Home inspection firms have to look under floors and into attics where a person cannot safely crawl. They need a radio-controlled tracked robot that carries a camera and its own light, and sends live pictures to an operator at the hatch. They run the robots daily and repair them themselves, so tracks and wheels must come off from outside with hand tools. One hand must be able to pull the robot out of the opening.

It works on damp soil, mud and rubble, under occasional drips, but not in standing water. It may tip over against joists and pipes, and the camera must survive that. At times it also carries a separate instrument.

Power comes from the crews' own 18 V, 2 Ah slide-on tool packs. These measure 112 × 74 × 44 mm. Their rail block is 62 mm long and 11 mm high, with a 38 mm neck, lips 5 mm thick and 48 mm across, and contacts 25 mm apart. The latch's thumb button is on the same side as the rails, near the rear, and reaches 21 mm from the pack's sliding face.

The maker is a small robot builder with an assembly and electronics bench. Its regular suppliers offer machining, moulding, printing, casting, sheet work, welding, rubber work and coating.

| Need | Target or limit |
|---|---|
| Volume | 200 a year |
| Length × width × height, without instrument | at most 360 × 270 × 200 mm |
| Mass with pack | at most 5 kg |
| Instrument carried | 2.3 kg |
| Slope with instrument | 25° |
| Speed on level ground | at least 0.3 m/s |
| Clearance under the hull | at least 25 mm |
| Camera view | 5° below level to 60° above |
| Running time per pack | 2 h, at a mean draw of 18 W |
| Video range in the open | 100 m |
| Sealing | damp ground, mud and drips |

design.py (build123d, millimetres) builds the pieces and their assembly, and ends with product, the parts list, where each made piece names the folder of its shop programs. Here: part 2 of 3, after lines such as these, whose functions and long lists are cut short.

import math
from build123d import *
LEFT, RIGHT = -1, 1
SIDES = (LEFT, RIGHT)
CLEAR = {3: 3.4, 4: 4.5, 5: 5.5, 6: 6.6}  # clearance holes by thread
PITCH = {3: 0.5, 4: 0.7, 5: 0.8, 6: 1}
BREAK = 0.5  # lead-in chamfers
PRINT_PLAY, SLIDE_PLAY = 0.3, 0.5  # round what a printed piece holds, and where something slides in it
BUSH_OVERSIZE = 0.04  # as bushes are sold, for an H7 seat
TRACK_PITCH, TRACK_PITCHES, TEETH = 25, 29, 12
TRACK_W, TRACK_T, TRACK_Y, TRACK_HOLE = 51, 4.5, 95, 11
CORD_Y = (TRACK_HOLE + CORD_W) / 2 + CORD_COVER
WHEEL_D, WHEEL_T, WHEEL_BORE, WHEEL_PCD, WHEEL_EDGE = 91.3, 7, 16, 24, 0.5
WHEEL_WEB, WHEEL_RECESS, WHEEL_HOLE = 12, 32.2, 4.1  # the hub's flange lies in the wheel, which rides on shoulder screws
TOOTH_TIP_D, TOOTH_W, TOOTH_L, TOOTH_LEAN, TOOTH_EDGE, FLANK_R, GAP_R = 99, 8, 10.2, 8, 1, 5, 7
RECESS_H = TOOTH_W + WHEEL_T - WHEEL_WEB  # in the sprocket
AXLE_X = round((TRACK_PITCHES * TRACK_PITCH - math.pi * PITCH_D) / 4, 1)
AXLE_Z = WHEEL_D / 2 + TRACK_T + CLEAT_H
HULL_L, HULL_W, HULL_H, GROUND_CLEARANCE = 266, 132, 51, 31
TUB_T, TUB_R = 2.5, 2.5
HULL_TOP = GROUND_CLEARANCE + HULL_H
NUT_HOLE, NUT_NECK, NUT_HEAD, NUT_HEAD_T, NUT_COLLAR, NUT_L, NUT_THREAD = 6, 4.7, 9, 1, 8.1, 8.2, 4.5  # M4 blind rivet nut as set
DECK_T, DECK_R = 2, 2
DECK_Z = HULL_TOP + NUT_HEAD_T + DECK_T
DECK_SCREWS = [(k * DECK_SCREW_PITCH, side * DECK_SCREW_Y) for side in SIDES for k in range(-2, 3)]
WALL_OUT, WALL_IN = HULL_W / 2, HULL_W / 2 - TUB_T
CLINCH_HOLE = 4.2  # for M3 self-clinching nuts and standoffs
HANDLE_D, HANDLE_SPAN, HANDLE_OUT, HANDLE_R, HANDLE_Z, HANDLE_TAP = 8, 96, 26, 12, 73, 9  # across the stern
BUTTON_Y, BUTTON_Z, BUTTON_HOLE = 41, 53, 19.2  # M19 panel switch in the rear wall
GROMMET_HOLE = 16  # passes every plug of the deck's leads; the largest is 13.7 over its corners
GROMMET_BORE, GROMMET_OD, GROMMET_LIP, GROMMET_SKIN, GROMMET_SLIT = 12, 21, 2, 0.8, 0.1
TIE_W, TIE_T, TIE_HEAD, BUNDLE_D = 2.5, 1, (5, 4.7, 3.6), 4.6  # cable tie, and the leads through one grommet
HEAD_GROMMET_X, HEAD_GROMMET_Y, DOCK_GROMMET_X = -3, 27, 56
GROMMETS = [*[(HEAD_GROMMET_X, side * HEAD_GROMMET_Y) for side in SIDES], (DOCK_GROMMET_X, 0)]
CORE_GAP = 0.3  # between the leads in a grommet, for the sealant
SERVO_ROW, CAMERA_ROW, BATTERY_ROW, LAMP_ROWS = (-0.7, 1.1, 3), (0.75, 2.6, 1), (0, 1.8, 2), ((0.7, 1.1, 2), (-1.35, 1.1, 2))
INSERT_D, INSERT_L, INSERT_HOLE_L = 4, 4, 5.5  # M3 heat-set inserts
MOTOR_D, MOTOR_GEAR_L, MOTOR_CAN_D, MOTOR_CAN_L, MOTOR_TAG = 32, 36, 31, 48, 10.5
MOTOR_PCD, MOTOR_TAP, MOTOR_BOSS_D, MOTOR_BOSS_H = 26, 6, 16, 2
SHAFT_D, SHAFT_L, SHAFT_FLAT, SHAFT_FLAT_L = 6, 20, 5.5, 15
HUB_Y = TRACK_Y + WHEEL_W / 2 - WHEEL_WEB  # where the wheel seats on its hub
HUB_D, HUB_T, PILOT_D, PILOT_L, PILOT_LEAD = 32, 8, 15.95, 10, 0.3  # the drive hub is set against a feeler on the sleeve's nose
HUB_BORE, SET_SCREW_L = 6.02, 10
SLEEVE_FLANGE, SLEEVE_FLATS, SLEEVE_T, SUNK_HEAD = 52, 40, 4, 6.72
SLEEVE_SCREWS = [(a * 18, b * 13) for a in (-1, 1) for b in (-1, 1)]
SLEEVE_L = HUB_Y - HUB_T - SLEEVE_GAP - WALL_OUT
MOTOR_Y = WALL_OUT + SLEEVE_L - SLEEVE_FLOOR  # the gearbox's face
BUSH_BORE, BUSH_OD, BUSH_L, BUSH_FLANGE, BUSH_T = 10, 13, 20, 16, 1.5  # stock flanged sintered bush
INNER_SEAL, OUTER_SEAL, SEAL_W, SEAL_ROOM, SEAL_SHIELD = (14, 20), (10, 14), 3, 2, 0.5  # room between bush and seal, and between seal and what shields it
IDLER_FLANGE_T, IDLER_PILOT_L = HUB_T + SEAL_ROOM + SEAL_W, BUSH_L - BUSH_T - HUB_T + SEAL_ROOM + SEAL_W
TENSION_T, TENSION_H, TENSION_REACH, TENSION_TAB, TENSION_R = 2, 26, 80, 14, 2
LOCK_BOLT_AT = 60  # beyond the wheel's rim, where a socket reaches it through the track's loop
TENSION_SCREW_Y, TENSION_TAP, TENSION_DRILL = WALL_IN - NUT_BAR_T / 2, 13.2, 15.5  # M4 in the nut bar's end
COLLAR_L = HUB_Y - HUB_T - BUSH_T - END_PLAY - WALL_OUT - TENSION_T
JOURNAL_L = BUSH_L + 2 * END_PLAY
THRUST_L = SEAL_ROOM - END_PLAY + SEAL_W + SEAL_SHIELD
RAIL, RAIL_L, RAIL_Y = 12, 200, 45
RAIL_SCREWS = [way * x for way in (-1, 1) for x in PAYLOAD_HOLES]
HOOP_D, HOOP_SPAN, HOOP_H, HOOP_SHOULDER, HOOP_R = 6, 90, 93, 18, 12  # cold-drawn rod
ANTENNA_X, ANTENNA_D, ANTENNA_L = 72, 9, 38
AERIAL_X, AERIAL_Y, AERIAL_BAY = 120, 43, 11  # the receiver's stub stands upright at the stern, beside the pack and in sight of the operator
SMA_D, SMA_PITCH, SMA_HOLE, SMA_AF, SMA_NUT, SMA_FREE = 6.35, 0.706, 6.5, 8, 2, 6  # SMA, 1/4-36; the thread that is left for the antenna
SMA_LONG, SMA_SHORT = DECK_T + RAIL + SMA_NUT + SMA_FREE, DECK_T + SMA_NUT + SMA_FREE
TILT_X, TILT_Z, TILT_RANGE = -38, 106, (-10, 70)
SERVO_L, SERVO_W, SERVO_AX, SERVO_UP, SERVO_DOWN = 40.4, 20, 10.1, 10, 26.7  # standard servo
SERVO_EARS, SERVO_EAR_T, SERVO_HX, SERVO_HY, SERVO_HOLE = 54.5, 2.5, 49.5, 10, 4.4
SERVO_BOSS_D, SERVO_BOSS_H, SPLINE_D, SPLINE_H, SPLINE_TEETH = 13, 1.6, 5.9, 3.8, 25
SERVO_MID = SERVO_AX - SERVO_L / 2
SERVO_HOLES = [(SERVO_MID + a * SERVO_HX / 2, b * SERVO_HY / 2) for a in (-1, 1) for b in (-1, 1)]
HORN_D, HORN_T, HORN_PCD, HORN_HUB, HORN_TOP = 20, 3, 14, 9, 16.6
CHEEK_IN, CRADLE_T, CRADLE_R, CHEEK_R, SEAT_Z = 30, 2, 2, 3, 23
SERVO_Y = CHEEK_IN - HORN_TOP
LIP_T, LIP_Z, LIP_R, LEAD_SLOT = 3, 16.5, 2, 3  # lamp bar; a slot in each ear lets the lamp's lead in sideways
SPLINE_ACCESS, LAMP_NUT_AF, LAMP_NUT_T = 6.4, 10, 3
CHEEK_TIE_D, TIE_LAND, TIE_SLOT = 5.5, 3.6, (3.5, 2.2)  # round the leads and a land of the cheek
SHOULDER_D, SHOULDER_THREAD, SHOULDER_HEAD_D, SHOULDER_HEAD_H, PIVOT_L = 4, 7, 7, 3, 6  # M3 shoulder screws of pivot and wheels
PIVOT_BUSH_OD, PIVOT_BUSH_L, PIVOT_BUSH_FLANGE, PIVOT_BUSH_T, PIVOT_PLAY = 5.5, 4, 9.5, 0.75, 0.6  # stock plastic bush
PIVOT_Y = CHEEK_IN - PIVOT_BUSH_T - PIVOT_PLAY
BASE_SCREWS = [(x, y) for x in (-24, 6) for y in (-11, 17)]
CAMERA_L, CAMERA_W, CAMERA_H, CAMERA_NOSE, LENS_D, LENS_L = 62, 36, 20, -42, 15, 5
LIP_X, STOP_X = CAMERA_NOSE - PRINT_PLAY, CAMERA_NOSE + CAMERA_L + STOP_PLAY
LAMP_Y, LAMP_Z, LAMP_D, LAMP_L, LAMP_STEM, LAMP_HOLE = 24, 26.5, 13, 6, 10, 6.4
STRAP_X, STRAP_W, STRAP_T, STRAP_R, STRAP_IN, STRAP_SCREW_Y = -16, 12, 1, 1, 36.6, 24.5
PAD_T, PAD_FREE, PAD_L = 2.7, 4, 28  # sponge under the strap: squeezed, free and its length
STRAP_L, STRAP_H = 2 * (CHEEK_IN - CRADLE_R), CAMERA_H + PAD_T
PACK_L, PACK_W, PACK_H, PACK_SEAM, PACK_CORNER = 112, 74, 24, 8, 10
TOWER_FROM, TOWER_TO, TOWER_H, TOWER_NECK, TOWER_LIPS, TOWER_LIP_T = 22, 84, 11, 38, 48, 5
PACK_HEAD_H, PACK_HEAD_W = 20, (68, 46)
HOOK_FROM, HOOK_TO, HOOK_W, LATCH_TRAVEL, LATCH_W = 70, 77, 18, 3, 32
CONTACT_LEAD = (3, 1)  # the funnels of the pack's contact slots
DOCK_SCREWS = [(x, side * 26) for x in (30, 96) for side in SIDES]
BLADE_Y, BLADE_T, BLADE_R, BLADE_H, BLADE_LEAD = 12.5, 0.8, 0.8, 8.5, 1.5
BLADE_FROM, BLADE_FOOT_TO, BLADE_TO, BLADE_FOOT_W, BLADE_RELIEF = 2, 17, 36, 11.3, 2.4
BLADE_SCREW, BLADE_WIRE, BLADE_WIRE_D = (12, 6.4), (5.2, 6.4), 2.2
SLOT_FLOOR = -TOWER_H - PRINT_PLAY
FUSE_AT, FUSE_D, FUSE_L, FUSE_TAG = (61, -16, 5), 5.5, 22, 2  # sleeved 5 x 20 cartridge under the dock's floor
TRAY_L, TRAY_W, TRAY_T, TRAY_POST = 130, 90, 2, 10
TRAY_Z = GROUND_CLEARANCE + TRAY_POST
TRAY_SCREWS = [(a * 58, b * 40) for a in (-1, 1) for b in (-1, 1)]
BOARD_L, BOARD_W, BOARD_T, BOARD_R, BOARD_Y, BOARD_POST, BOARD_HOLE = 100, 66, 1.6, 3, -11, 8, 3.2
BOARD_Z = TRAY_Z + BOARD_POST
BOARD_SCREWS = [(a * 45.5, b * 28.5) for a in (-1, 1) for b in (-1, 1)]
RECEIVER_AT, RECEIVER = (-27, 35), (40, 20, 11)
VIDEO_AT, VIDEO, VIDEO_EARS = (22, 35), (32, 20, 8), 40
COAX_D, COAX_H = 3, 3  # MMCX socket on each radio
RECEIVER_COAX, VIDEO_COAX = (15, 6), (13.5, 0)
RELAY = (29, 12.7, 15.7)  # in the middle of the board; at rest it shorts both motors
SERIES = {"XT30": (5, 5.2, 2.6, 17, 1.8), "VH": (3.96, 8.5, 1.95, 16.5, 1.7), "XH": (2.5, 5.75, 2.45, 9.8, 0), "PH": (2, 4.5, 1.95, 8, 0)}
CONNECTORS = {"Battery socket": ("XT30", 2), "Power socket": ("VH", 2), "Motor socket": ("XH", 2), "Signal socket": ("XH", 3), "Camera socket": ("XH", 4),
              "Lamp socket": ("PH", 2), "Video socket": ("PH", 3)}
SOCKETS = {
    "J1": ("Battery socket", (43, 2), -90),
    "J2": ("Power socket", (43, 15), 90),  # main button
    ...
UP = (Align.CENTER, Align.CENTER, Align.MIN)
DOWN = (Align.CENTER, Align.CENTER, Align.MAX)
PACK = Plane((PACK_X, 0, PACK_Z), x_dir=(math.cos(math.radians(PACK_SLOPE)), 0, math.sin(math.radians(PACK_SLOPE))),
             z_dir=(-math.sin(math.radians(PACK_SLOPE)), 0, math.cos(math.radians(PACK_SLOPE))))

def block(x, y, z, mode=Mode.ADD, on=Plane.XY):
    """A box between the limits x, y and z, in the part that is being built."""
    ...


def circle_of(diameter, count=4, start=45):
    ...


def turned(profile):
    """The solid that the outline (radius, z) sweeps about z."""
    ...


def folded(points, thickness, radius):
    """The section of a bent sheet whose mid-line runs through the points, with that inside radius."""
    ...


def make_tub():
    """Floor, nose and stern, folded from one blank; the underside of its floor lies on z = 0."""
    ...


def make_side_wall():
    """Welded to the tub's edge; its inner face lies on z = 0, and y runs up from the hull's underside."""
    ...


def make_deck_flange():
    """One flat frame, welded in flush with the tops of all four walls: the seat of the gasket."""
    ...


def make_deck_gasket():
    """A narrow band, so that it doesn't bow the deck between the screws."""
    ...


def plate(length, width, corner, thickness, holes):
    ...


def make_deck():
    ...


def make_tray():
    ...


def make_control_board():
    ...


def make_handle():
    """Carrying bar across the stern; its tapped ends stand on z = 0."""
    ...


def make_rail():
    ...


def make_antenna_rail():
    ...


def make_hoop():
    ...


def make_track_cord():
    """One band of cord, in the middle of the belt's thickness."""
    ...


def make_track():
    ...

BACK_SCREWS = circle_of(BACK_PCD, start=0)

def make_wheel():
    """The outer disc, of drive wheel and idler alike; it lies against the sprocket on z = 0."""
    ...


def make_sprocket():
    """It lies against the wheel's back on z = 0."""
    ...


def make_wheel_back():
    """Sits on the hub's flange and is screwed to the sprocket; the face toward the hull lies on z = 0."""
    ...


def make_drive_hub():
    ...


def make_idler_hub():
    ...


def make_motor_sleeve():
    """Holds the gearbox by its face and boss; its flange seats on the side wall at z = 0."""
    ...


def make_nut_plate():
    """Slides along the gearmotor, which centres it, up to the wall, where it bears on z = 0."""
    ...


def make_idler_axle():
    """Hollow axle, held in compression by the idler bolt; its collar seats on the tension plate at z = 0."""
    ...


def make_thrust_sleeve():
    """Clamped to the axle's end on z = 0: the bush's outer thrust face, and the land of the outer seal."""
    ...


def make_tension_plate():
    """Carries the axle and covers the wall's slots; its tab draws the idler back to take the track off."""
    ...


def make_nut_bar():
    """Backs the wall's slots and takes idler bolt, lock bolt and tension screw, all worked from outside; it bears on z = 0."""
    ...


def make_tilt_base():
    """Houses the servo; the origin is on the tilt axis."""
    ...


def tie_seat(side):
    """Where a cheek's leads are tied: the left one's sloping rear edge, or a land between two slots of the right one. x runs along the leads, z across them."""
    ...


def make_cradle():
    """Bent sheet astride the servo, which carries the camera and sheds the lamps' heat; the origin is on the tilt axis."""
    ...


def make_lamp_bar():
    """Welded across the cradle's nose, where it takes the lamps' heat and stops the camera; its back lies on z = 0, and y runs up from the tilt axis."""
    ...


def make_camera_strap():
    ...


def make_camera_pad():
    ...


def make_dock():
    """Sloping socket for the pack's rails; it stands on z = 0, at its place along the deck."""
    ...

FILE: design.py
def make_contact_blade():
    """The foot lies on z = 0, the blade stands on y = 0."""
    mid = BLADE_T / 2
    with BuildPart() as blade:
        with BuildSketch(Plane.YZ.offset(BLADE_FROM)):
            add(folded([(BLADE_FOOT_W, mid), (0, mid), (0, BLADE_H)], BLADE_T, BLADE_R))
        extrude(amount=BLADE_FOOT_TO - BLADE_FROM, dir=(1, 0, 0))
        block((BLADE_FOOT_TO, BLADE_TO), (-mid, mid), (BLADE_RELIEF, BLADE_H))
        chamfer(blade.edges().filter_by(Axis.Y).group_by(Axis.X)[-1], BLADE_LEAD)
        with Locations((*BLADE_SCREW, BLADE_T)):
            Hole(CLEAR[3] / 2)
        with Locations((*BLADE_WIRE, BLADE_T)):
            Hole(BLADE_WIRE_D / 2)
    return blade.part


# ================================================================ bought units
def make_gearbox():
    with BuildPart() as box:
        Cylinder(MOTOR_D / 2, MOTOR_GEAR_L, align=DOWN)
        chamfer(box.edges().filter_by(GeomType.CIRCLE), 0.4)
        with BuildSketch(Plane.XY.offset(-MOTOR_TAP - 2), Plane.XY.offset(3 - MOTOR_GEAR_L)):
            Circle(MOTOR_D / 2)
            Circle(MOTOR_D / 2 - 0.4, mode=Mode.SUBTRACT)
        extrude(amount=0.5, mode=Mode.SUBTRACT)  # joints of front cover, ring gear and motor flange
        Cylinder(MOTOR_BOSS_D / 2, MOTOR_BOSS_H, align=UP)
        with Locations(*circle_of(MOTOR_PCD)):
            Hole(1.5, MOTOR_TAP)
        Cylinder(SHAFT_D / 2 + 0.03, 24, mode=Mode.SUBTRACT)
    return box.part


def make_motor():
    end = -MOTOR_GEAR_L - MOTOR_CAN_L
    with BuildPart() as motor:
        with Locations((0, 0, end)):
            Cylinder(MOTOR_CAN_D / 2, MOTOR_CAN_L, align=UP)
        fillet(motor.edges().group_by(Axis.Z)[0], 1)
        with Locations((0, 0, end)):
            Cylinder(5, 2, align=DOWN)  # rear bearing
        with Locations((0, MOTOR_TAG, end), (0, -MOTOR_TAG, end)):
            Box(2.8, 0.5, 6, align=DOWN)  # terminals
    return motor.part


def make_motor_shaft():
    with BuildPart() as shaft:
        with Locations((0, 0, SHAFT_L)):
            Cylinder(SHAFT_D / 2, SHAFT_L + 12, align=DOWN)
        chamfer(shaft.edges().group_by(Axis.Z)[-1], 0.4)
        block((SHAFT_FLAT - SHAFT_D / 2, SHAFT_D), (-SHAFT_D, SHAFT_D), (SHAFT_L - SHAFT_FLAT_L, SHAFT_L), Mode.SUBTRACT)
    return shaft.part


def flanged_bush(bore, outside, length, flange, thickness):
    """The flange's underside seats on z = 0."""
    with BuildPart() as bush:
        Cylinder((outside + BUSH_OVERSIZE) / 2, length - thickness, align=DOWN)
        Cylinder(flange / 2, thickness, align=UP)
        Hole(bore / 2)
        rims = bush.edges().filter_by(GeomType.CIRCLE).group_by(Axis.Z)
        chamfer(rims[0] + rims[-1], 0.025 * outside)
    return bush.part


def make_idler_bush():
    return flanged_bush(BUSH_BORE, BUSH_OD, BUSH_L, BUSH_FLANGE, BUSH_T)


def lip_seal(shaft, seat):
    """Its back seats on z = 0; the lip points away from the bearing, against the dirt, and is drawn as it sits on the shaft."""
    r, h, w = shaft / 2, (seat - shaft) / 2, SEAL_W
    section = [(0.2, 0), (0.9, 0), (1, 0.1), (1, 1), (0.7, 1), (0.7, 0.3), (0.45, 0.3), (0.25, 0.85), (0.1, 0.85), (0, 0.7), (0, 0.6), (0.2, 0.25)]
    return turned([(r + a * h, b * w) for a, b in section])


def make_inner_seal():
    return lip_seal(*INNER_SEAL)


def make_outer_seal():
    return lip_seal(*OUTER_SEAL)


def make_pivot_bush():
    return flanged_bush(SHOULDER_D + 0.04, PIVOT_BUSH_OD, PIVOT_BUSH_L, PIVOT_BUSH_FLANGE, PIVOT_BUSH_T)


def shoulder_screw(length):
    """M3; the shoulder's end seats on z = 0."""
    shoulder, head, top = SHOULDER_D / 2, SHOULDER_HEAD_D / 2, length + SHOULDER_HEAD_H
    with BuildPart() as screw:
        add(turned([(0, -SHOULDER_THREAD), (1.2, -SHOULDER_THREAD), (1.5, 0.3 - SHOULDER_THREAD), (1.5, -1.5), (1.1, -1.5), (1.1, 0), (shoulder, 0), (shoulder, length),
                    (head, length), (head, top - 0.3), (head - 0.3, top), (0, top)]))
        hex_socket(2, top, 1.5)
    return screw.part


def make_servo_case():
    """The ears' underside lies on z = 0, the output turns about z."""
    with BuildPart() as case:
        with Locations((SERVO_MID, 0, SERVO_UP)):
            Box(SERVO_L, SERVO_W, SERVO_UP + SERVO_DOWN, align=DOWN)
        fillet(case.edges().filter_by(Axis.Z), 1)
        with BuildSketch():
            with Locations((SERVO_MID, 0)):
                RectangleRounded(SERVO_EARS, SERVO_W, 1.6)
            with Locations(*SERVO_HOLES):
                Circle(SERVO_HOLE / 2, mode=Mode.SUBTRACT)
        extrude(amount=SERVO_EAR_T)
        with Locations((0, 0, SERVO_UP)):
            Cylinder(SERVO_BOSS_D / 2, SERVO_BOSS_H, align=UP)
        with Locations((-8, 0, SERVO_UP)):
            Cylinder(5, SERVO_BOSS_H, align=UP)  # cover of the second gear
        with Locations((0, 0, SERVO_UP + SERVO_BOSS_H)):
            Hole(SPLINE_D / 2 + 0.05, 8)
    return case.part


def make_servo_output():
    top = SERVO_UP + SERVO_BOSS_H + SPLINE_H
    with BuildPart() as output:
        with Locations((0, 0, top)):
            Cylinder(SPLINE_D / 2, SPLINE_H + 8, align=DOWN)
            with PolarLocations(SPLINE_D / 2, SPLINE_TEETH):
                Box(0.6, 0.3, SPLINE_H - 0.4, align=DOWN, mode=Mode.SUBTRACT)
            Cylinder(1.5, 6, align=DOWN, mode=Mode.SUBTRACT)
    return output.part


def make_servo_horn():
    hub = SERVO_UP + SERVO_BOSS_H + 0.5
    with BuildPart() as horn:
        with Locations((0, 0, HORN_TOP)):
            Cylinder(HORN_D / 2, HORN_T, align=DOWN)
            Cylinder(HORN_HUB / 2, HORN_TOP - hub, align=DOWN)
            Hole(1.6)
        with Locations((0, 0, hub)):
            Cylinder(SPLINE_D / 2, SPLINE_H - 0.5, align=UP, mode=Mode.SUBTRACT)
        with Locations(*circle_of(HORN_PCD)):
            Hole(1.5)
    return horn.part


def make_camera():
    """Recording camera; it lies on z = 0 with its nose at x = 0."""
    with BuildPart() as camera:
        block((0, CAMERA_L), (-CAMERA_W / 2, CAMERA_W / 2), (0, CAMERA_H))
        fillet(camera.edges().filter_by(Axis.X), 3)
        fillet(camera.faces().sort_by(Axis.X)[0].edges() + camera.faces().sort_by(Axis.X)[-1].edges(), 1.5)
        with Locations(Plane((0, 0, CAMERA_H / 2), z_dir=(-1, 0, 0))):
            Cylinder(LENS_D / 2, LENS_L, align=UP)
        with Locations(Plane((-LENS_L, 0, CAMERA_H / 2), z_dir=(-1, 0, 0))):
            Hole(LENS_D / 2 - 1.5, 2)
        with Locations((CAMERA_L - 12, 0, CAMERA_H)):
            Hole(6.2, 0.8)  # round the shutter button
        with Locations((CAMERA_L - 12, 0, CAMERA_H - 0.8)):
            Cylinder(7.5, 0.8, align=DOWN, mode=Mode.SUBTRACT)
        for side in SIDES:
            for z in (8, 11, 14):
                block((CAMERA_L - 26, CAMERA_L - 6), (side * (CAMERA_W / 2 - 0.6), side * CAMERA_W), (z - 0.6, z + 0.6), Mode.SUBTRACT)  # vents
        block((CAMERA_L - 5, CAMERA_L), (-3.5, 3.5), (9, 11), Mode.SUBTRACT)  # micro USB socket
        block((CAMERA_L - 3, CAMERA_L), (-6, 6), (4.5, 5.7), Mode.SUBTRACT)  # card slot
    return camera.part


def make_camera_lens():
    with BuildPart() as lens:
        with Locations(Plane((2 - LENS_L, 0, CAMERA_H / 2), z_dir=(-1, 0, 0))):
            Cylinder(LENS_D / 2 - 1.5, 1.5, align=UP)
    return lens.part


def make_camera_button():
    with BuildPart() as button:
        with Locations((CAMERA_L - 12, 0, CAMERA_H - 0.8)):
            Cylinder(6, 1.2, align=UP)
            Cylinder(7.5, 0.8, align=DOWN)  # flange under the case
        chamfer(button.edges().sort_by(Axis.Z)[-1], 0.3)
    return button.part


def make_camera_plug():
    """Angled micro USB plug; its lead leaves to the right."""
    with BuildPart() as plug:
        block((CAMERA_L, CAMERA_L + 7), (-6, 12), (6.5, 13.5))
        fillet(plug.edges().filter_by(Axis.Y), 1.5)
        block((CAMERA_L - 5, CAMERA_L), (-3.5, 3.5), (8.98, 11.02))  # sprung shell
    return plug.part


def make_lamp():
    """LED lamp on a hollow M6 stem; the head's back seats on z = 0."""
    r = LAMP_D / 2
    return turned([(1.3, -LAMP_STEM), (2.5, -LAMP_STEM), (3, 0.5 - LAMP_STEM), (3, 0), (r, 0), (r, LAMP_L - 0.5), (r - 0.5, LAMP_L), (r - 1.2, LAMP_L),
                   (r - 1.2, LAMP_L - 2), (0, LAMP_L - 2), (0, 2 - LAMP_STEM), (1.3, 2 - LAMP_STEM)])


def make_lamp_lens():
    with BuildPart() as lens:
        with Locations((0, 0, LAMP_L - 2)):
            Cylinder(LAMP_D / 2 - 1.2, 3, align=UP)
        fillet(lens.edges().sort_by(Axis.Z)[-1], 1)
    return lens.part


def pack_body():
    with BuildPart() as body:
        with BuildSketch():
            with Locations((PACK_L / 2, 0)):
                RectangleRounded(PACK_L, PACK_W, PACK_CORNER)
        extrude(amount=PACK_H)
        fillet(body.edges().group_by(Axis.Z)[-1], 4)
        fillet(body.edges().group_by(Axis.Z)[0], 2)
        with BuildSketch(Plane.YZ.offset(PACK_L - 22)):  # the heel narrows and falls away
            RectangleRounded(PACK_W + 1, 2 * PACK_H + 1, 4)
        with BuildSketch(Plane.YZ.offset(PACK_L + 1)):
            RectangleRounded(PACK_W - 5, 2 * PACK_H - 10, 9)
        heel = loft(mode=Mode.PRIVATE)
        add(Solid.make_box(23, 2 * PACK_W, 2 * PACK_H, Plane((PACK_L - 22, -PACK_W, -1))) - heel, mode=Mode.SUBTRACT)
        for side in SIDES:
            block((18, 54), (side * (PACK_W / 2 - 0.8), side * PACK_W), (PACK_SEAM + 1, PACK_H - 5), Mode.SUBTRACT)  # label field
            block((10, 14), (side * (PACK_W / 2 - 1.5), side * PACK_W), (PACK_SEAM, PACK_H), Mode.SUBTRACT)  # screw channel
        with BuildSketch(Plane.XY.offset(PACK_H)):
            with Locations((44, 0)):
                RectangleRounded(70, 54, 4)  # rating plate field
        extrude(amount=-1, mode=Mode.SUBTRACT)
        with Locations(Pos(PACK_L - 11, 0, PACK_H - 2) * Rot(0, 13, 0)):
            with GridLocations(0, 9, 1, 7):
                Box(26, 3, 3, mode=Mode.SUBTRACT)  # grooves between the wear ribs
    return body.part


def make_pack_base():
    """The cell tray, which is uppermost here, with the charge gauge at its rear."""
    with BuildPart() as base:
        add(pack_body())
        split(bisect_by=Plane.XY.offset(PACK_SEAM), keep=Keep.TOP)
        block((PACK_L - 0.6, PACK_L), (-17, 17), (PACK_SEAM + 1, PACK_H - 9), Mode.SUBTRACT)
        with Locations(Plane((PACK_L - 0.6, 0, PACK_SEAM + 4), x_dir=(0, 1, 0), z_dir=(1, 0, 0))):
            with Locations((10, 0)):
                Cylinder(2.2, 0.5, align=UP)  # its button
            with Locations(*[(y, 0) for y in (-11, -5, 1)]):
                Box(4, 2, 0.5, align=DOWN, mode=Mode.SUBTRACT)  # its three lights
        for side in SIDES:
            block((62, 82), (side * (PACK_W / 2 - 0.8), side * PACK_W), (PACK_SEAM + 1, PACK_H - 5), Mode.SUBTRACT)  # grip panel
    return base.part


def latch_shape(play=0, travel=0):
    """Hook, bar and button of the pack's latch, or with play and travel the room that they move in."""
    bar = (-8, -4 + travel)
    with BuildPart() as latch:
        with BuildSketch(Plane.XZ):
            tip = -TOWER_H - LATCH_TRAVEL + PRINT_PLAY
            Polygon((HOOK_FROM - play, bar[1]), (HOOK_FROM - play, -TOWER_H), (HOOK_TO - 2, tip), (HOOK_TO + play, tip), (HOOK_TO + play, bar[0]),
                    (PACK_L - 14, bar[0]), (PACK_L - 14, bar[1]), align=None)
        extrude(amount=HOOK_W / 2 + play, both=True)
        with BuildSketch(Plane.XZ):
            low = -PACK_HEAD_H - 1
            Polygon((PACK_L - 16 - play, bar[1]), (PACK_L - 16 - play, low), (PACK_L - 8 + 9 * bool(play), low), (PACK_L - 1 + 2 * bool(play), bar[1]), align=None)
        extrude(amount=LATCH_W / 2 + play, both=True)
    return latch.part


def make_pack_top():
    """The half with rails, contacts and latch."""
    wide, narrow = (w / 2 for w in PACK_HEAD_W)
    with BuildPart() as head:
        with BuildSketch(Plane.XZ):
            Polygon((TOWER_TO, 1), (TOWER_TO, 3 - PACK_HEAD_H), (TOWER_TO + 4, -PACK_HEAD_H), (PACK_L - 9, -PACK_HEAD_H), (PACK_L - 1, -1), (PACK_L - 1, 1), align=None)
        extrude(amount=wide, both=True)
        with BuildSketch(Plane.YZ) as front:
            Polygon((-wide, 1), (-narrow, -PACK_HEAD_H), (narrow, -PACK_HEAD_H), (wide, 1), align=None)
            fillet(front.vertices().group_by(Axis.Y)[0], 5)
        extrude(amount=PACK_L, mode=Mode.INTERSECT)
        with BuildSketch(Plane.XY.offset(1)):
            with Locations((PACK_L / 2, 0)):
                RectangleRounded(PACK_L - 2, 2 * wide + 1, PACK_CORNER)
        extrude(amount=-PACK_HEAD_H - 2, mode=Mode.INTERSECT)
    with BuildPart() as top:
        add(pack_body())
        split(bisect_by=Plane.XY.offset(PACK_SEAM), keep=Keep.BOTTOM)
        add(head.part)
        block((TOWER_FROM, TOWER_TO), (-TOWER_NECK / 2, TOWER_NECK / 2), (-TOWER_H, 0))
        block((TOWER_FROM, TOWER_TO), (-TOWER_LIPS / 2, TOWER_LIPS / 2), (-TOWER_H, TOWER_LIP_T - TOWER_H))
        for side in SIDES:
            block((TOWER_FROM, BLADE_TO + 2), (side * BLADE_Y - BLADE_T / 2, side * BLADE_Y + BLADE_T / 2), (-TOWER_H, -1), Mode.SUBTRACT)  # sprung contacts
        with BuildSketch(Plane.XY.offset(-TOWER_H)):
            with Locations(*[(TOWER_FROM, side * BLADE_Y) for side in SIDES]):
                (deep, flare), half = CONTACT_LEAD, BLADE_T / 2
                Polygon((0, -half - flare), (deep, -half), (deep, half), (0, half + flare), align=None)
        extrude(amount=TOWER_H - 1, mode=Mode.SUBTRACT)
        add(latch_shape(0.1, LATCH_TRAVEL), mode=Mode.SUBTRACT)
    return top.part


def make_pack_latch():
    with BuildPart() as latch:
        add(latch_shape())
        for z in (-9, -12, -15, -18):  # thumb grooves in the button's sloping face
            face = PACK_L - 8 + 7 * (z + PACK_HEAD_H + 1) / (PACK_HEAD_H - 3)
            block((face - 0.9, PACK_L), (2 - LATCH_W / 2, LATCH_W / 2 - 2), (z - 0.6, z + 0.6), Mode.SUBTRACT)
    return latch.part


def make_button_body():
    """19 mm latching push button; its head seats on z = 0."""
    with BuildPart() as body:
        add(turned([(0, -30), (8.5, -30), (8.5, -16), (9.5, -16), (9.5, 0), (11, 0), (11, 1.2), (10.2, 2), (7.35, 2), (7.35, -3), (0, -3)]))
        with Locations((0, -4.75, -30), (0, 4.75, -30)):
            Box(2.8, 0.5, 7, align=DOWN)  # terminals
    return body.part


def make_button_cap():
    return turned([(0, -0.5), (7.25, -0.5), (7.25, 2), (7, 2.3), (0, 2.3)])


def make_button_nut():
    with BuildPart() as part:
        with BuildSketch(Plane.XY.offset(-2)):
            RegularPolygon(11, 6, major_radius=False)
            Circle(9.54, mode=Mode.SUBTRACT)
        extrude(amount=-3)
    return part.part


def make_grommet():
    """Split, so that it goes round the leads after their plugs have passed the deck; the deck's top face lies on z = 0."""
    with BuildPart() as grommet:
        with Locations((0, 0, GROMMET_LIP / 2), (0, 0, -DECK_T - GROMMET_LIP / 2)):
            Cylinder(GROMMET_OD / 2, GROMMET_LIP)
        fillet(grommet.edges().filter_by(GeomType.CIRCLE), 0.4 * GROMMET_LIP)
        Cylinder(GROMMET_HOLE / 2, DECK_T, align=DOWN)
        Hole(BUNDLE_D / 2)
        with Locations((0, 0, GROMMET_LIP - GROMMET_SKIN)):
            Cylinder(GROMMET_BORE / 2, DECK_T + 2 * GROMMET_LIP, align=DOWN, mode=Mode.SUBTRACT)
        block((0, GROMMET_OD), (-GROMMET_SLIT / 2, GROMMET_SLIT / 2), (-DECK_T - GROMMET_LIP, GROMMET_LIP), Mode.SUBTRACT)
    return grommet.part


def lead_seal(*rows):
    """Sealant that fills a grommet's cup, hole and slit round the leads; it is run in with the deck upside down."""
    cup, neck, low, skin = GROMMET_BORE / 2, BUNDLE_D / 2, -DECK_T - GROMMET_LIP, GROMMET_LIP - GROMMET_SKIN
    with BuildPart() as seal:
        add(turned([(0, low), (cup, low), (cup, skin), (neck, skin), (neck, GROMMET_LIP), (0, GROMMET_LIP)]))
        block((0, GROMMET_HOLE / 2), (-GROMMET_SLIT / 2, GROMMET_SLIT / 2), (low, GROMMET_LIP))
        for x, d, count in rows:
            with Locations((x, 0, GROMMET_LIP)):
                with GridLocations(0, d + CORE_GAP, 1, count):
                    Hole(d / 2)
    return seal.part


def make_servo_lead_seal():
    return lead_seal(SERVO_ROW, LAMP_ROWS[0])


def make_camera_lead_seal():
    return lead_seal(CAMERA_ROW, LAMP_ROWS[1])


def make_battery_lead_seal():
    return lead_seal(BATTERY_ROW)


def cable_tie(bundle):
    """Closed round a bundle that runs along z, its tail cut off; the head points to -y."""
    (length, width, height), r = TIE_HEAD, bundle / 2
    with BuildPart() as tie:
        Cylinder(r + TIE_T, TIE_W)
        with Locations((-r - TIE_T / 2, -r - height / 2)):
            Box(length, height, width)
            Box(2 * TIE_T, height, TIE_W + 0.6, mode=Mode.SUBTRACT)  # ratchet slot
        block((-r - TIE_T, -r), (0, -r - height), (-TIE_W / 2, TIE_W / 2))  # tail
        block((-r, 0), (-r, -r - TIE_T), (-TIE_W / 2, TIE_W / 2))
        Cylinder(r, width, mode=Mode.SUBTRACT)
    return tie.part


def make_deck_tie():
    return cable_tie(BUNDLE_D)


def make_lamp_tie():
    return cable_tie(CHEEK_TIE_D)


def make_camera_tie():
    return cable_tie(CHEEK_TIE_D)


def make_lead_fuse():
    with BuildPart() as fuse:
        Cylinder(FUSE_D / 2, FUSE_L)
        fillet(fuse.edges().filter_by(GeomType.CIRCLE), 1)
        Cylinder(0.5, FUSE_L + 2 * FUSE_TAG)  # wire ends
    return fuse.part


def bulkhead_jack(length):
    """SMA; its hexagon bears on the deck's underside at z = 0."""
    with BuildPart() as jack:
        with BuildSketch():
            RegularPolygon(SMA_AF / 2, 6, major_radius=False)
        extrude(amount=-SMA_NUT)
        Cylinder(SMA_D / 2, length, align=UP)
        Cylinder(2, 8, align=DOWN)  # crimp sleeve
    return jack.part


def make_antenna_socket():
    return bulkhead_jack(SMA_LONG)


def make_aerial_socket():
    return bulkhead_jack(SMA_SHORT)


def make_antenna_nut():
    return nut(SMA_D, SMA_AF, SMA_NUT)


def make_antenna():
    r = ANTENNA_D / 2
    with BuildPart() as antenna:
        add(turned([(SMA_D / 2, 0), (r, 0), (r, 8), (r - 0.5, 8.5), (r, 9), (r - 0.4, ANTENNA_L), (0, ANTENNA_L), (0, SMA_FREE), (SMA_D / 2, SMA_FREE)]))
        fillet(antenna.edges().filter_by(GeomType.CIRCLE).sort_by(Axis.Z)[-1], 2.5)
    return antenna.part


def make_aerial():
    r = ANTENNA_D / 2
    with BuildPart() as aerial:
        add(turned([(SMA_D / 2, 0), (r, 0), (r, 9), (r - 1, 11), (r - 1.5, ANTENNA_L), (0, ANTENNA_L), (0, SMA_FREE), (SMA_D / 2, SMA_FREE)]))
        fillet(aerial.edges().filter_by(GeomType.CIRCLE).sort_by(Axis.Z)[-1], 2)
    return aerial.part


def make_receiver():
    with BuildPart() as receiver:
        Box(*RECEIVER, align=UP)
        fillet(receiver.edges().filter_by(Axis.Z), 2)
        chamfer(receiver.edges().group_by(Axis.Z)[-1], 0.8)
        with Locations((*RECEIVER_COAX, RECEIVER[2])):
            Cylinder(COAX_D / 2, COAX_H, align=UP)
    return receiver.part


def make_video_transmitter():
    length, width, height = VIDEO
    with BuildPart() as video:
        add(plate(VIDEO_EARS + 8, width, 3, 1.5, [(way * VIDEO_EARS / 2, 0, CLEAR[3]) for way in (-1, 1)]))
        Box(length, width, height, align=UP)
        with Locations((0, 0, height)):
            with GridLocations(0, 3.5, 1, 4):
                Box(length - 10, 1.6, 2, align=DOWN, mode=Mode.SUBTRACT)  # cooling fins
        with Locations((*VIDEO_COAX, height)):
            Cylinder(COAX_D / 2, COAX_H, align=UP)
    return video.part


def make_motor_relay():
    """It stands on the board at z = 0."""
    with BuildPart() as relay:
        Box(*RELAY, align=UP)
        chamfer(relay.edges().group_by(Axis.Z)[-1], BREAK)
    return relay.part


def socket(piece):
    """Keyed board socket with its plug in, as one piece; the pin row lies along x."""
    series, ways = CONNECTORS[piece]
    pitch, depth, wall, height, _ = SERIES[series]
    with BuildPart() as pair:
        with Locations((0, -0.5)):
            Box((ways - 1) * pitch + 2 * wall, depth, 0.7 * height, align=UP)
        Box((ways - 1) * pitch + 2 * wall - 1.2, depth - 2.2, height, align=UP)
        with Locations((0, 0, height)):
            with GridLocations(pitch, 0, ways, 1):
                Box(0.7 * pitch, 0.7 * pitch, 1, align=DOWN, mode=Mode.SUBTRACT)
    return pair.part

# ================================================================ standard fasteners
def hex_socket(flats, top, depth):
    add(Solid.extrude(Pos(0, 0, top) * Face(Wire.make_polygon(circle_of(flats / math.cos(math.pi / 6), 6, 0))), (0, 0, -depth)), mode=Mode.SUBTRACT)


def shank(d, length):
    return [(0, -length), (0.38 * d, -length), (d / 2, 0.12 * d - length), (d / 2, 0)]


def button_screw(d, length):
    """ISO 7380"""
    head, high, key = {3: (5.7, 1.65, 2), 4: (7.6, 2.2, 2.5)}[d]
    with BuildPart() as screw:
        with BuildSketch(Plane.XZ):
            with BuildLine():
                Polyline((0.27 * head, high), (0, high), *shank(d, length), (head / 2, 0), (head / 2, 0.15 * high))
                RadiusArc((head / 2, 0.15 * high), (0.27 * head, high), -0.55 * head)
            make_face()
        revolve(axis=Axis.Z)
        hex_socket(key, high, 0.6 * high)
    return screw.part


def cap_screw(d, length):
    """ISO 4762"""
    head, key = {4: (7, 3), 5: (8.5, 4)}[d]
    with BuildPart() as screw:
        add(turned([*shank(d, length), (head / 2, 0), (head / 2, 0.9 * d), (head / 2 - 0.08 * d, d), (0, d)]))
        hex_socket(key, d, 0.55 * d)
    return screw.part


def sunk_screw(length):
    """ISO 10642 M3"""
    with BuildPart() as screw:
        add(turned([*shank(3, length)[:-1], (1.5, 1.5 - SUNK_HEAD / 2), (SUNK_HEAD / 2, 0), (0, 0)]))
        hex_socket(2, 0, 1.3)
    return screw.part


def set_screw(d, length):
    """ISO 4026"""
    with BuildPart() as screw:
        add(turned([*shank(d, length), (0, 0)]))
        hex_socket(d / 2, 0, 0.39 * length)
    return screw.part


def pan_screw(shank_outline, head, high):
    with BuildPart() as screw:
        add(turned([*shank_outline, (head / 2, 0), (head / 2, 0.5 * high), (0.3 * head, high), (0, high)]))
        with Locations((0, 0, high)):
            Box(0.5 * head, 0.6, 1.4, align=DOWN, mode=Mode.SUBTRACT)
            Box(0.6, 0.5 * head, 1.4, align=DOWN, mode=Mode.SUBTRACT)
    return screw.part


def nut(d, flats, high):
    corner = flats / 2 / math.cos(math.pi / 6)
    with BuildPart() as part:
        with BuildSketch():
            RegularPolygon(flats / 2, 6, major_radius=False)
        extrude(amount=high)
        edge = min(0.1 * d, 0.2 * high)
        add(turned([(0, 0), (0.49 * flats, 0), (corner + 0.05, edge), (corner + 0.05, high - edge), (0.49 * flats, high), (0, high)]), mode=Mode.INTERSECT)
        Hole(d / 2)
    return part.part


def hex_bolt(d, length, flats, high):
    """ISO 4017"""
    with BuildPart() as bolt:
        with BuildSketch():
            RegularPolygon(flats / 2, 6, major_radius=False)
        extrude(amount=high)
        add(turned([*shank(d, length), (0, 0)]))
    return bolt.part


def ring(bore, outside, low, high):
    return turned([(bore / 2, low), (outside / 2, low), (outside / 2, high), (bore / 2, high)])


def clinch_nut():
    """M3"""
    neck, body = CLINCH_HOLE / 2, 3.15
    return turned([(1.5, -0.9), (neck, -0.9), (neck, 0), (body, 0), (body, 1.5), (1.5, 1.5)])


def make_deck_nut():
    """Blind rivet nut, set from above: its head seats on z = 0, and its neck has folded to a collar under the flange."""
    body, neck, head, collar, fold = NUT_HOLE / 2, NUT_NECK / 2, NUT_HEAD / 2, NUT_COLLAR / 2, NUT_THREAD - NUT_L
    return turned([(2, -NUT_L), (body - 0.4, -NUT_L), (body, 0.4 - NUT_L), (body, fold), (collar, fold), (collar, -TUB_T), (body, -TUB_T), (body, 0),
                   (head, 0), (head, NUT_HEAD_T), (neck, NUT_HEAD_T), (neck, fold), (2, fold)])


# ================================================================ places
def facing(point, way, x=None):
    """A place at the point with its z along way."""
    return Location(Plane(point, z_dir=way, x_dir=x or ((0, 1, 0) if way[0] else (1, 0, 0))))


def drive(side, y=0):
    """On a drive axis, y out from the middle; z points outward."""
    return facing((-side * AXLE_X, side * y, AXLE_Z), (0, side, 0), (side, 0, 0))


def idler(side, y=0):
    return facing((side * AXLE_X, side * y, AXLE_Z), (0, side, 0), (-side, 0, 0))


def wheel_turn(station, side):
    """The rear wheels stand half a tooth on from the front ones."""
    return Rot(0, 0, 180 / TEETH if station(side).position.X > 0 else 0)


def under_deck(x, y):
    return facing((x, y, DECK_Z - DECK_T), (0, 0, -1))


def tie_place(side):
    """Round a cheek's land and the leads, which lie on the left one's edge and on the right one's outer face; the head points to the right."""
    if side == LEFT:
        centre = Pos(0, 0, math.sqrt(CHEEK_TIE_D ** 2 - CRADLE_T ** 2) / 2 - TIE_LAND)
    else:
        centre = Pos(0, (math.sqrt(CHEEK_TIE_D ** 2 - TIE_LAND ** 2) - CRADLE_T) / 2, 0)
    return TILT * tie_seat(side).location * centre * Rot(0, -90, 0) * Rot(0, 0, 180)


def socket_place(name):
    _, (x, y), turn = SOCKETS[name]
    return Pos(x, BOARD_Y + y, BOARD_Z + BOARD_T) * Rot(0, 0, turn)


TILT = Pos(TILT_X, 0, TILT_Z)
SERVO = TILT * facing((0, SERVO_Y, 0), (0, 1, 0))
CAMERA = TILT * Pos(CAMERA_NOSE, 0, SEAT_Z)
LAMPS = [TILT * facing((LIP_X - LIP_T, side * LAMP_Y, LAMP_Z), (-1, 0, 0), (0, 0, 1)) for side in SIDES]
BLADES = [PACK.location * Pos(0, side * BLADE_Y, SLOT_FLOOR) for side in SIDES]
FUSE = Pos(0, 0, DECK_Z) * facing(FUSE_AT, (1, 0, 0))
BUTTON = facing((HULL_L / 2, BUTTON_Y, BUTTON_Z), (1, 0, 0))
ANTENNA, AERIAL = Pos(ANTENNA_X, LEFT * RAIL_Y, DECK_Z), Pos(AERIAL_X, AERIAL_Y, DECK_Z)
TRACKS = [Pos(0, side * TRACK_Y, AXLE_Z) * Rot(90, 0, 0) for side in SIDES]
HUBS = [station(side, HUB_Y) * wheel_turn(station, side) for station in (drive, idler) for side in SIDES]
FLIP = Rot(180, 0, 0)

if __name__ == "__main__":
    side_wall, wheel, track, track_cord, hoop, blade = make_side_wall(), make_wheel(), make_track(), make_track_cord(), make_hoop(), make_contact_blade()
    gearbox, motor, motor_shaft, motor_sleeve, drive_hub = make_gearbox(), make_motor(), make_motor_shaft(), make_motor_sleeve(), make_drive_hub()
    idler_hub, idler_axle, idler_bush, tension_plate, nut_bar = make_idler_hub(), make_idler_axle(), make_idler_bush(), make_tension_plate(), make_nut_bar()
    sprocket, wheel_back, nut_plate = make_sprocket(), make_wheel_back(), make_nut_plate()
    thrust_sleeve, inner_seal, outer_seal = make_thrust_sleeve(), make_inner_seal(), make_outer_seal()
    lamp, lamp_lens, grommet, deck_tie, sockets = make_lamp(), make_lamp_lens(), make_grommet(), make_deck_tie(), {piece: socket(piece) for piece in CONNECTORS}
    m3x5, m3x6, m3x10, m4x8, m4x10, m4x12 = (button_screw(*size) for size in ((3, 5), (3, 6), (3, 10), (4, 8), (4, 10), (4, 12)))
    m4x16, m5x10, m5x12, motor_screw, wheel_screw = cap_screw(4, 16), cap_screw(5, 10), cap_screw(5, 12), sunk_screw(8), shoulder_screw(WHEEL_WEB)
    hub_set_screw, hoop_set_screw, lock_bolt, idler_bolt = set_screw(4, SET_SCREW_L), set_screw(3, 3), hex_bolt(5, 12, 8, 3.5), hex_bolt(6, 55, 10, 4)
    servo_screw = pan_screw([(0, -13), (0.35, -13), (1.75, -10.2), (1.75, 0)], 6.6, 2.9)
    back_screw = pan_screw([(0, -13), (0.29, -13), (1.45, -10.7), (1.45, 0)], 5.5, 2.4)
    lamp_nut, idler_washer, handle_washer, tension_washer = nut(6, LAMP_NUT_AF, LAMP_NUT_T), ring(6.4, 18, 0, 1.6), ring(4.3, 12, 0, 1), ring(4.3, 9, 0, 0.8)
    insert, tray_post, board_post = ring(3, INSERT_D, -INSERT_L, 0), ring(3, CLINCH_HOLE, 0, TRAY_POST), ring(3, CLINCH_HOLE, 0, BOARD_POST)
    clinch_m3, deck_nut = clinch_nut(), make_deck_nut()
    axle_seat = WALL_OUT + TENSION_T
    axle_end = axle_seat + COLLAR_L + JOURNAL_L
    tension_seats = [facing((side * HULL_L / 2, side * TENSION_SCREW_Y, AXLE_Z), (side, 0, 0)) for side in SIDES]
    handle_feet = [facing((HULL_L / 2 - TUB_T, side * HANDLE_SPAN / 2, HANDLE_Z), (-1, 0, 0)) for side in SIDES]
    video_ears = [(VIDEO_AT[0] + way * VIDEO_EARS / 2, VIDEO_AT[1]) for way in (-1, 1)]

    assembly = Compound(children=[
        Pos(0, 0, GROUND_CLEARANCE) * make_tub(),  # Tub-1
        *[facing((0, side * WALL_IN, GROUND_CLEARANCE), (0, side, 0), (-side, 0, 0)) * side_wall for side in SIDES],  # Side wall
        Pos(0, 0, HULL_TOP - TUB_T) * make_deck_flange(),  # Deck flange-1
        *[Pos(x, y, HULL_TOP) * deck_nut for x, y in DECK_SCREWS],  # Deck nut
        Pos(0, 0, HULL_TOP) * make_deck_gasket(),  # Deck gasket-1
        *[Pos(x, y, GROUND_CLEARANCE) * tray_post for x, y in TRAY_SCREWS],  # Tray post
        facing((HULL_L / 2, 0, HANDLE_Z), (1, 0, 0)) * make_handle(),  # Handle-1
        *[place * handle_washer for place in handle_feet],  # Handle washer
        *[place * Pos(0, 0, 1) * m4x10 for place in handle_feet],  # Handle screw
        BUTTON * make_button_body(),  # Main switch-1
        BUTTON * make_button_cap(),  # Main switch button-1
        BUTTON * Pos(0, 0, 2 - TUB_T) * Rot(0, 0, 30) * make_button_nut(),  # Main switch nut-1

        *[drive(side, WALL_OUT) * motor_sleeve for side in SIDES],  # Motor sleeve
        *[drive(side, WALL_OUT + SLEEVE_T) * Pos(x, y) * m3x10 for side in SIDES for x, y in SLEEVE_SCREWS],  # Sleeve screw
        *[drive(side, WALL_IN) * FLIP * nut_plate for side in SIDES],  # Nut plate
        *[drive(side, MOTOR_Y) * gearbox for side in SIDES],  # Gearbox
        *[drive(side, MOTOR_Y) * motor for side in SIDES],  # Motor
        *[drive(side, MOTOR_Y) * wheel_turn(drive, side) * motor_shaft for side in SIDES],  # Motor shaft
        *[drive(side, WALL_OUT + SLEEVE_L) * Pos(x, y) * motor_screw for side in SIDES for x, y in circle_of(MOTOR_PCD)],  # Motor screw
        *[place * drive_hub for place in HUBS[:2]],  # Drive hub
        *[place * facing(((r + SET_SCREW_L) * x, (r + SET_SCREW_L) * y, -HUB_T / 2), (x, y, 0), (0, 0, 1)) * hub_set_screw for place in HUBS[:2]
          for x, y, r in ((1, 0, SHAFT_FLAT - SHAFT_D / 2), (0, 1, SHAFT_D / 2))],  # Hub set screw
        *[place * Pos(0, 0, TOOTH_W - RECESS_H) * wheel for place in HUBS],  # Wheel
        *[place * Pos(0, 0, -RECESS_H) * sprocket for place in HUBS],  # Sprocket
        *[place * Pos(0, 0, -RECESS_H - WHEEL_T) * wheel_back for place in HUBS],  # Wheel back
        *[place * Pos(x, y, -RECESS_H - WHEEL_T) * FLIP * back_screw for place in HUBS for x, y in BACK_SCREWS],  # Back screw
        *[place * Pos(x, y) * wheel_screw for place in HUBS for x, y in circle_of(WHEEL_PCD)],  # Wheel screw
        *[place * idler_hub for place in HUBS[2:]],  # Idler hub
        *[place * Pos(0, 0, -HUB_T) * FLIP * idler_bush for place in HUBS[2:]],  # Idler bush
        *[place * Pos(0, 0, SEAL_W - IDLER_FLANGE_T) * FLIP * inner_seal for place in HUBS[2:]],  # Inner seal
        *[place * Pos(0, 0, IDLER_PILOT_L - SEAL_W) * outer_seal for place in HUBS[2:]],  # Outer seal
        *[idler(side, WALL_OUT) * tension_plate for side in SIDES],  # Tension plate
        *[idler(side, axle_seat) * idler_axle for side in SIDES],  # Idler axle
        *[idler(side, WALL_IN) * nut_bar for side in SIDES],  # Nut bar
        *[idler(side, axle_seat) * Pos(LOCK_BOLT_AT, 0) * lock_bolt for side in SIDES],  # Lock bolt
        *[idler(side, axle_end) * thrust_sleeve for side in SIDES],  # Thrust sleeve
        *[idler(side, axle_end + THRUST_L) * idler_washer for side in SIDES],  # Idler washer
        *[idler(side, axle_end + THRUST_L + 1.6) * idler_bolt for side in SIDES],  # Idler bolt
        *[place * tension_washer for place in tension_seats],  # Tension washer
        *[place * Pos(0, 0, 0.8) * m4x16 for place in tension_seats],  # Tension screw
        *[place * track for place in TRACKS],  # Track
        *[place * Pos(0, 0, side * CORD_Y) * track_cord for place in TRACKS for side in SIDES],  # Track cord

        Pos(0, 0, TRAY_Z) * make_tray(),  # Tray-1
        *[Pos(x, y, TRAY_Z + TRAY_T) * m3x6 for x, y in TRAY_SCREWS],  # Tray screw
        *[Pos(x, BOARD_Y + y, TRAY_Z) * board_post for x, y in BOARD_SCREWS],  # Board post
        *[Pos(x, y, TRAY_Z) * FLIP * clinch_m3 for x, y in video_ears],  # Tray nut
        Pos(0, BOARD_Y, BOARD_Z) * make_control_board(),  # Control board-1
        *[Pos(x, BOARD_Y + y, BOARD_Z + BOARD_T) * m3x6 for x, y in BOARD_SCREWS],  # Board screw
        socket_place("J1") * sockets["Battery socket"],  # Battery socket-1
        socket_place("J2") * sockets["Power socket"],  # Power socket-1
        *[socket_place(name) * sockets["Motor socket"] for name in ("J3", "J4")],  # Motor socket
        *[socket_place(name) * sockets["Signal socket"] for name in ("J5", "J6")],  # Signal socket
        socket_place("J7") * sockets["Camera socket"],  # Camera socket-1
        *[socket_place(name) * sockets["Lamp socket"] for name in ("J8", "J9")],  # Lamp socket
        socket_place("J10") * sockets["Video socket"],  # Video socket-1
        Pos(0, BOARD_Y, BOARD_Z + BOARD_T) * make_motor_relay(),  # Motor relay-1
        Pos(*RECEIVER_AT, TRAY_Z + TRAY_T) * make_receiver(),  # Receiver-1
        Pos(*VIDEO_AT, TRAY_Z + TRAY_T) * make_video_transmitter(),  # Video transmitter-1
        *[Pos(x, y, TRAY_Z + TRAY_T + 1.5) * m3x6 for x, y in video_ears],  # Transmitter screw

        Pos(0, 0, DECK_Z - DECK_T) * make_deck(),  # Deck-1
        *[Pos(x, y, DECK_Z) * m4x12 for x, y in DECK_SCREWS],  # Deck screw
        *[Pos(x, y, DECK_Z) * grommet for x, y in GROMMETS],  # Grommet
        Pos(*GROMMETS[0], DECK_Z) * make_servo_lead_seal(),  # Servo lead seal-1
        Pos(*GROMMETS[1], DECK_Z) * make_camera_lead_seal(),  # Camera lead seal-1
        Pos(*GROMMETS[2], DECK_Z) * make_battery_lead_seal(),  # Battery lead seal-1
        *[Pos(x, y, DECK_Z - DECK_T - GROMMET_LIP - TIE_HEAD[1] / 2) * deck_tie for x, y in GROMMETS],  # Deck tie
        Pos(0, LEFT * RAIL_Y, DECK_Z) * make_antenna_rail(),  # Antenna rail-1
        Pos(0, RIGHT * RAIL_Y, DECK_Z) * Rot(0, 0, 180) * make_rail(),  # Rail-1
        *[under_deck(x, side * RAIL_Y) * m4x8 for side in SIDES for x in RAIL_SCREWS],  # Rail screw
        *[Pos(-HOOP_SPAN / 2, side * RAIL_Y, DECK_Z) * hoop for side in SIDES],  # Hoop
        *[facing((-HOOP_SPAN - HOOP_D / 2 - 12, side * RAIL_Y, DECK_Z + RAIL / 2), (-1, 0, 0)) * m5x12 for side in SIDES],  # Clamp screw
        *[facing((RAIL_L / 2, side * RAIL_Y, DECK_Z + RAIL / 2), (1, 0, 0)) * m5x10 for side in SIDES],  # Wheelie bar screw
        *[facing((0, side * (RAIL_Y + HOOP_D / 2 + 3), DECK_Z + RAIL / 2), (0, side, 0)) * hoop_set_screw for side in SIDES],  # Hoop set screw
        ANTENNA * Pos(0, 0, -DECK_T) * make_antenna_socket(),  # Antenna socket-1
        ANTENNA * Pos(0, 0, RAIL) * make_antenna_nut(),  # Antenna nut-1
        ANTENNA * Pos(0, 0, RAIL + SMA_NUT) * make_antenna(),  # Antenna-1
        AERIAL * Pos(0, 0, -DECK_T) * make_aerial_socket(),  # Aerial socket-1
        AERIAL * make_antenna_nut(),  # Aerial nut-1
        AERIAL * Pos(0, 0, SMA_NUT) * make_aerial(),  # Aerial-1

        TILT * make_tilt_base(),  # Tilt base-1
        *[facing((TILT_X + x, y, DECK_Z), (0, 0, -1)) * insert for x, y in BASE_SCREWS],  # Base insert
        *[under_deck(TILT_X + x, y) * m3x6 for x, y in BASE_SCREWS],  # Base screw
        TILT * facing((0, -PIVOT_Y, 0), (0, -1, 0)) * ring(3, INSERT_D, -6, 0),  # Pivot insert-1
        TILT * facing((0, -PIVOT_Y, 0), (0, -1, 0)) * shoulder_screw(PIVOT_L),  # Pivot screw-1
        SERVO * make_servo_case(),  # Servo-1
        *[SERVO * Pos(x, y, SERVO_EAR_T) * servo_screw for x, y in SERVO_HOLES],  # Servo screw
        SERVO * make_servo_output(),  # Servo output-1
        SERVO * make_servo_horn(),  # Servo horn-1
        SERVO * Pos(0, 0, HORN_TOP) * pan_screw(shank(3, 6), 5.6, 2.4),  # Spline screw-1
        TILT * make_cradle(),  # Cradle-1
        TILT * facing((LIP_X, 0, 0), (-1, 0, 0), (0, -1, 0)) * make_lamp_bar(),  # Lamp bar-1
        *[SERVO * Pos(x, y, HORN_TOP + CRADLE_T) * m3x5 for x, y in circle_of(HORN_PCD)],  # Horn screw
        TILT * facing((0, -CHEEK_IN, 0), (0, 1, 0)) * make_pivot_bush(),  # Pivot bush-1
        *[place * lamp for place in LAMPS],  # Lamp
        *[place * lamp_lens for place in LAMPS],  # Lamp lens
        *[place * Pos(0, 0, -LIP_T) * FLIP * lamp_nut for place in LAMPS],  # Lamp nut
        tie_place(LEFT) * make_lamp_tie(),  # Lamp tie-1
        tie_place(RIGHT) * make_camera_tie(),  # Camera tie-1
        CAMERA * make_camera(),  # Camera-1
        CAMERA * make_camera_lens(),  # Camera lens-1
        CAMERA * make_camera_button(),  # Camera button-1
        CAMERA * make_camera_plug(),  # Camera plug-1
        TILT * Pos(STRAP_X, 0, SEAT_Z + STRAP_H - PAD_FREE) * make_camera_pad(),  # Camera pad-1
        TILT * Pos(STRAP_X, 0, SEAT_Z) * make_camera_strap(),  # Camera strap-1
        *[TILT * Pos(STRAP_X, side * STRAP_SCREW_Y, SEAT_Z - CRADLE_T) * FLIP * clinch_m3 for side in SIDES],  # Strap nut
        *[TILT * Pos(STRAP_X, side * STRAP_SCREW_Y, SEAT_Z + STRAP_T) * m3x5 for side in SIDES],  # Strap screw

        Pos(0, 0, DECK_Z) * make_dock(),  # Dock-1
        *[facing((x, y, DECK_Z), (0, 0, -1)) * insert for x, y in DOCK_SCREWS],  # Dock insert
        *[under_deck(x, y) * m3x6 for x, y in DOCK_SCREWS],  # Dock screw
        FUSE * make_lead_fuse(),  # Lead fuse-1
        *[place * blade for place in BLADES],  # Contact blade
        *[place * Pos(*BLADE_SCREW) * insert for place in BLADES],  # Blade insert
        *[place * Pos(*BLADE_SCREW, BLADE_T) * m3x5 for place in BLADES],  # Blade screw
        PACK.location * make_pack_top(),  # Battery top-1
        PACK.location * make_pack_base(),  # Battery base-1
        PACK.location * make_pack_latch(),  # Battery latch-1
    ])

    def copies(name, *numbers):
        """Name-1 to Name-n, or the copies of several numbers."""
        return [f"{name}-{k}" for k in (numbers if len(numbers) > 1 else range(1, numbers[0] + 1))]

    def point(place, *local):
        return [round(v, 2) for v in (place * Pos(*local)).position]

    def way(place, *local):
        return [round(v, 4) for v in (place * Pos(*local)).position - place.position]

    def thread(d, start, end, male=False, pitch=None):
        return {"male": male, "d": d, "pitch": pitch or PITCH[d], "from": list(start), "to": list(end)}

    def made(folder, material, finish, *threads):
        return {"folder": folder, "material": material, "finish": finish, **({"threads": list(threads)} if threads else {})}

    def bought(name, material, finish, grams, *threads):
        return {"bought": name, "material": material, "finish": finish, "grams": grams, **({"threads": list(threads)} if threads else {})}

    def stainless(name):
        return {"bought": name, "material": "stainless steel 304", "finish": "stainless steel"}

    def put(names, source, travel):
        return {"put": [names] if isinstance(names, str) else names, "from": list(source), "travel": travel}

    def put_by(names, *path):
        return {"put": [names] if isinstance(names, str) else names, "path": [list(move) for move in path]}

    def cable(d, finish, *through):
        """Each stop is (point, direction) on the hull, or (body, point, direction)."""
        return {"d": d, "finish": finish, "through": [["hull", *map(list, stop)] if len(stop) == 2 else [stop[0], *map(list, stop[1:])] for stop in through]}

    def cores(d, colours, across, *through):
        """The cores of a flat lead, side by side along across, or on edge where the lead runs that way."""
        def moved(stop, shift):
            on_edge = abs(Vector(across).dot(Vector(stop[-1]).normalized())) > 0.9
            return (*stop[:-2], [round(v + shift * a, 2) for v, a in zip(stop[-2], ABOVE if on_edge else across)], stop[-1])
        return [cable(d, f"{colour} pvc", *[moved(stop, (d + CORE_GAP) * (k - (len(colours) - 1) / 2)) for stop in through]) for k, colour in enumerate(colours)]

    def plugged(name, pin=0):
        """Down into a socket: its middle, or with pin -1 or 1 one of two contacts."""
        pitch, _, _, height, _ = SERIES[CONNECTORS[SOCKETS[name][0]][0]]
        return point(socket_place(name), pin * pitch / 2, 0, height - 1), BELOW

    def through_tie(side, out, up):
        """Through a cheek's tie, so far outward from the middle of its seat and above it."""
        seat = TILT * tie_seat(side).location
        return "head", point(seat, 0, side * out, up), way(seat, 1, 0, 0)

    def lamp_to_deck(side):
        """The left lamp's lead runs down its cheek's rear edge; the right one's goes with the camera's."""
        if side == LEFT:
            return (("head", point(TILT, STRAP_X, -LAMP_Y - 3, LAMP_Z + 1), (1, -0.3, 0)), ("head", point(TILT, 5, -CHEEK_IN - CRADLE_T / 2, SEAT_Z + 1.5), (1, 0, -0.3)),
                    through_tie(LEFT, 0, 0.65), ((-4, -33, 112), (0.6, 0, -1)), ((-3, -31, 100), (-0.2, 0.2, -1)))
        return (("head", point(TILT, -29, 29.5, 25), (0.4, 1, -0.6)), ("head", point(TILT, -27.5, 33.5, 17), (0.2, 0, -1)),
                through_tie(RIGHT, 2.25, -1.15), ((-20, 33.5, 115.5), (1, -0.1, -0.4)), ((-8, 28.5, 103), (0.45, -0.15, -1)))

    def coax_socket(radio, at, size):
        return (radio[0] + at[0], radio[1] + at[1], TRAY_Z + TRAY_T + size[2] + COAX_H), ABOVE

    def through_deck(x, y):
        """Down through a grommet and the tie under it."""
        return ((x, y, DECK_Z + GROMMET_LIP), BELOW), ((x, y, DECK_Z - DECK_T - GROMMET_LIP - TIE_HEAD[1] + 1), BELOW)

    def slack(x, y_out, y_back, z):
        """A loop toward one end of the hull, turning at x, which lets the deck be lifted to reach the plugs."""
        end, r = math.copysign(1, x), (y_back - y_out) / 2
        return ((x - end * abs(r), y_out, z), (end, 0, 0)), ((x, y_out + r, z), (0, math.copysign(1, r), 0)), ((x - end * abs(r), y_back, z), (-end, 0, 0))

    def down_from_blade(place):
        return (point(place, *BLADE_WIRE, BLADE_T), BELOW), (point(place, *BLADE_WIRE, -3), BELOW)

    def dock_to_board(pole):
        y = pole * (BATTERY_ROW[1] + CORE_GAP) / 2
        return (*through_deck(DOCK_GROMMET_X, y), ((63, y, 71.5), BEHIND), *slack(120 + pole, pole + 2, -24 - pole, 75),
                ((52, 2 * pole - 10, 75), (-1, 0.1, 0)), plugged("J1", -pole))

    ABOVE, BELOW, AHEAD, BEHIND = (0, 0, 1), (0, 0, -1), (-1, 0, 0), (1, 0, 0)
    PACK_UP, PACK_OUT = way(PACK.location, 0, 0, 1), way(PACK.location, 1, 0, 0)
    POLES = ((-1, "red pvc"), (1, "black pvc"))
    NAMED = ((1, LEFT, "left"), (2, RIGHT, "right"))
    GEARMOTOR = "planetary gear motor 32 mm, 24 V, 125 rpm, 1 N m, 0.9 A, output bearings for 140 N"
    SERVO_UNIT = "hobby servo standard 45 g, metal gears, 5 V, 0.5 N m, with 25T disc horn"
    CAMERA_UNIT = "recording camera 1080p with video out and micro SD card, 5 V 3 W"
    LAMP_UNIT = "LED bolt lamp M6, 12 V 1.5 W"
    # Some packs of this family only signal a fault, so the robot has its own fuses and cutoff
    BATTERY = "slide-on lithium tool battery 18 V 2 Ah with protection and thermistor"
    SWITCH = "panel push button 19 mm, latching, flush, 5 A"
    SMA, RP_SMA = "SMA bulkhead jack, long thread, with RG178 lead and MMCX plug", "RP-SMA bulkhead jack with RG178 lead and MMCX plug"
    LEAD_SEALS = ("Servo lead seal", "Camera lead seal", "Battery lead seal")
    SOCKET_COPIES = [f"{piece}-{k + 1}" for piece in CONNECTORS for k in range([name for name, _, _ in SOCKETS.values()].count(piece))]
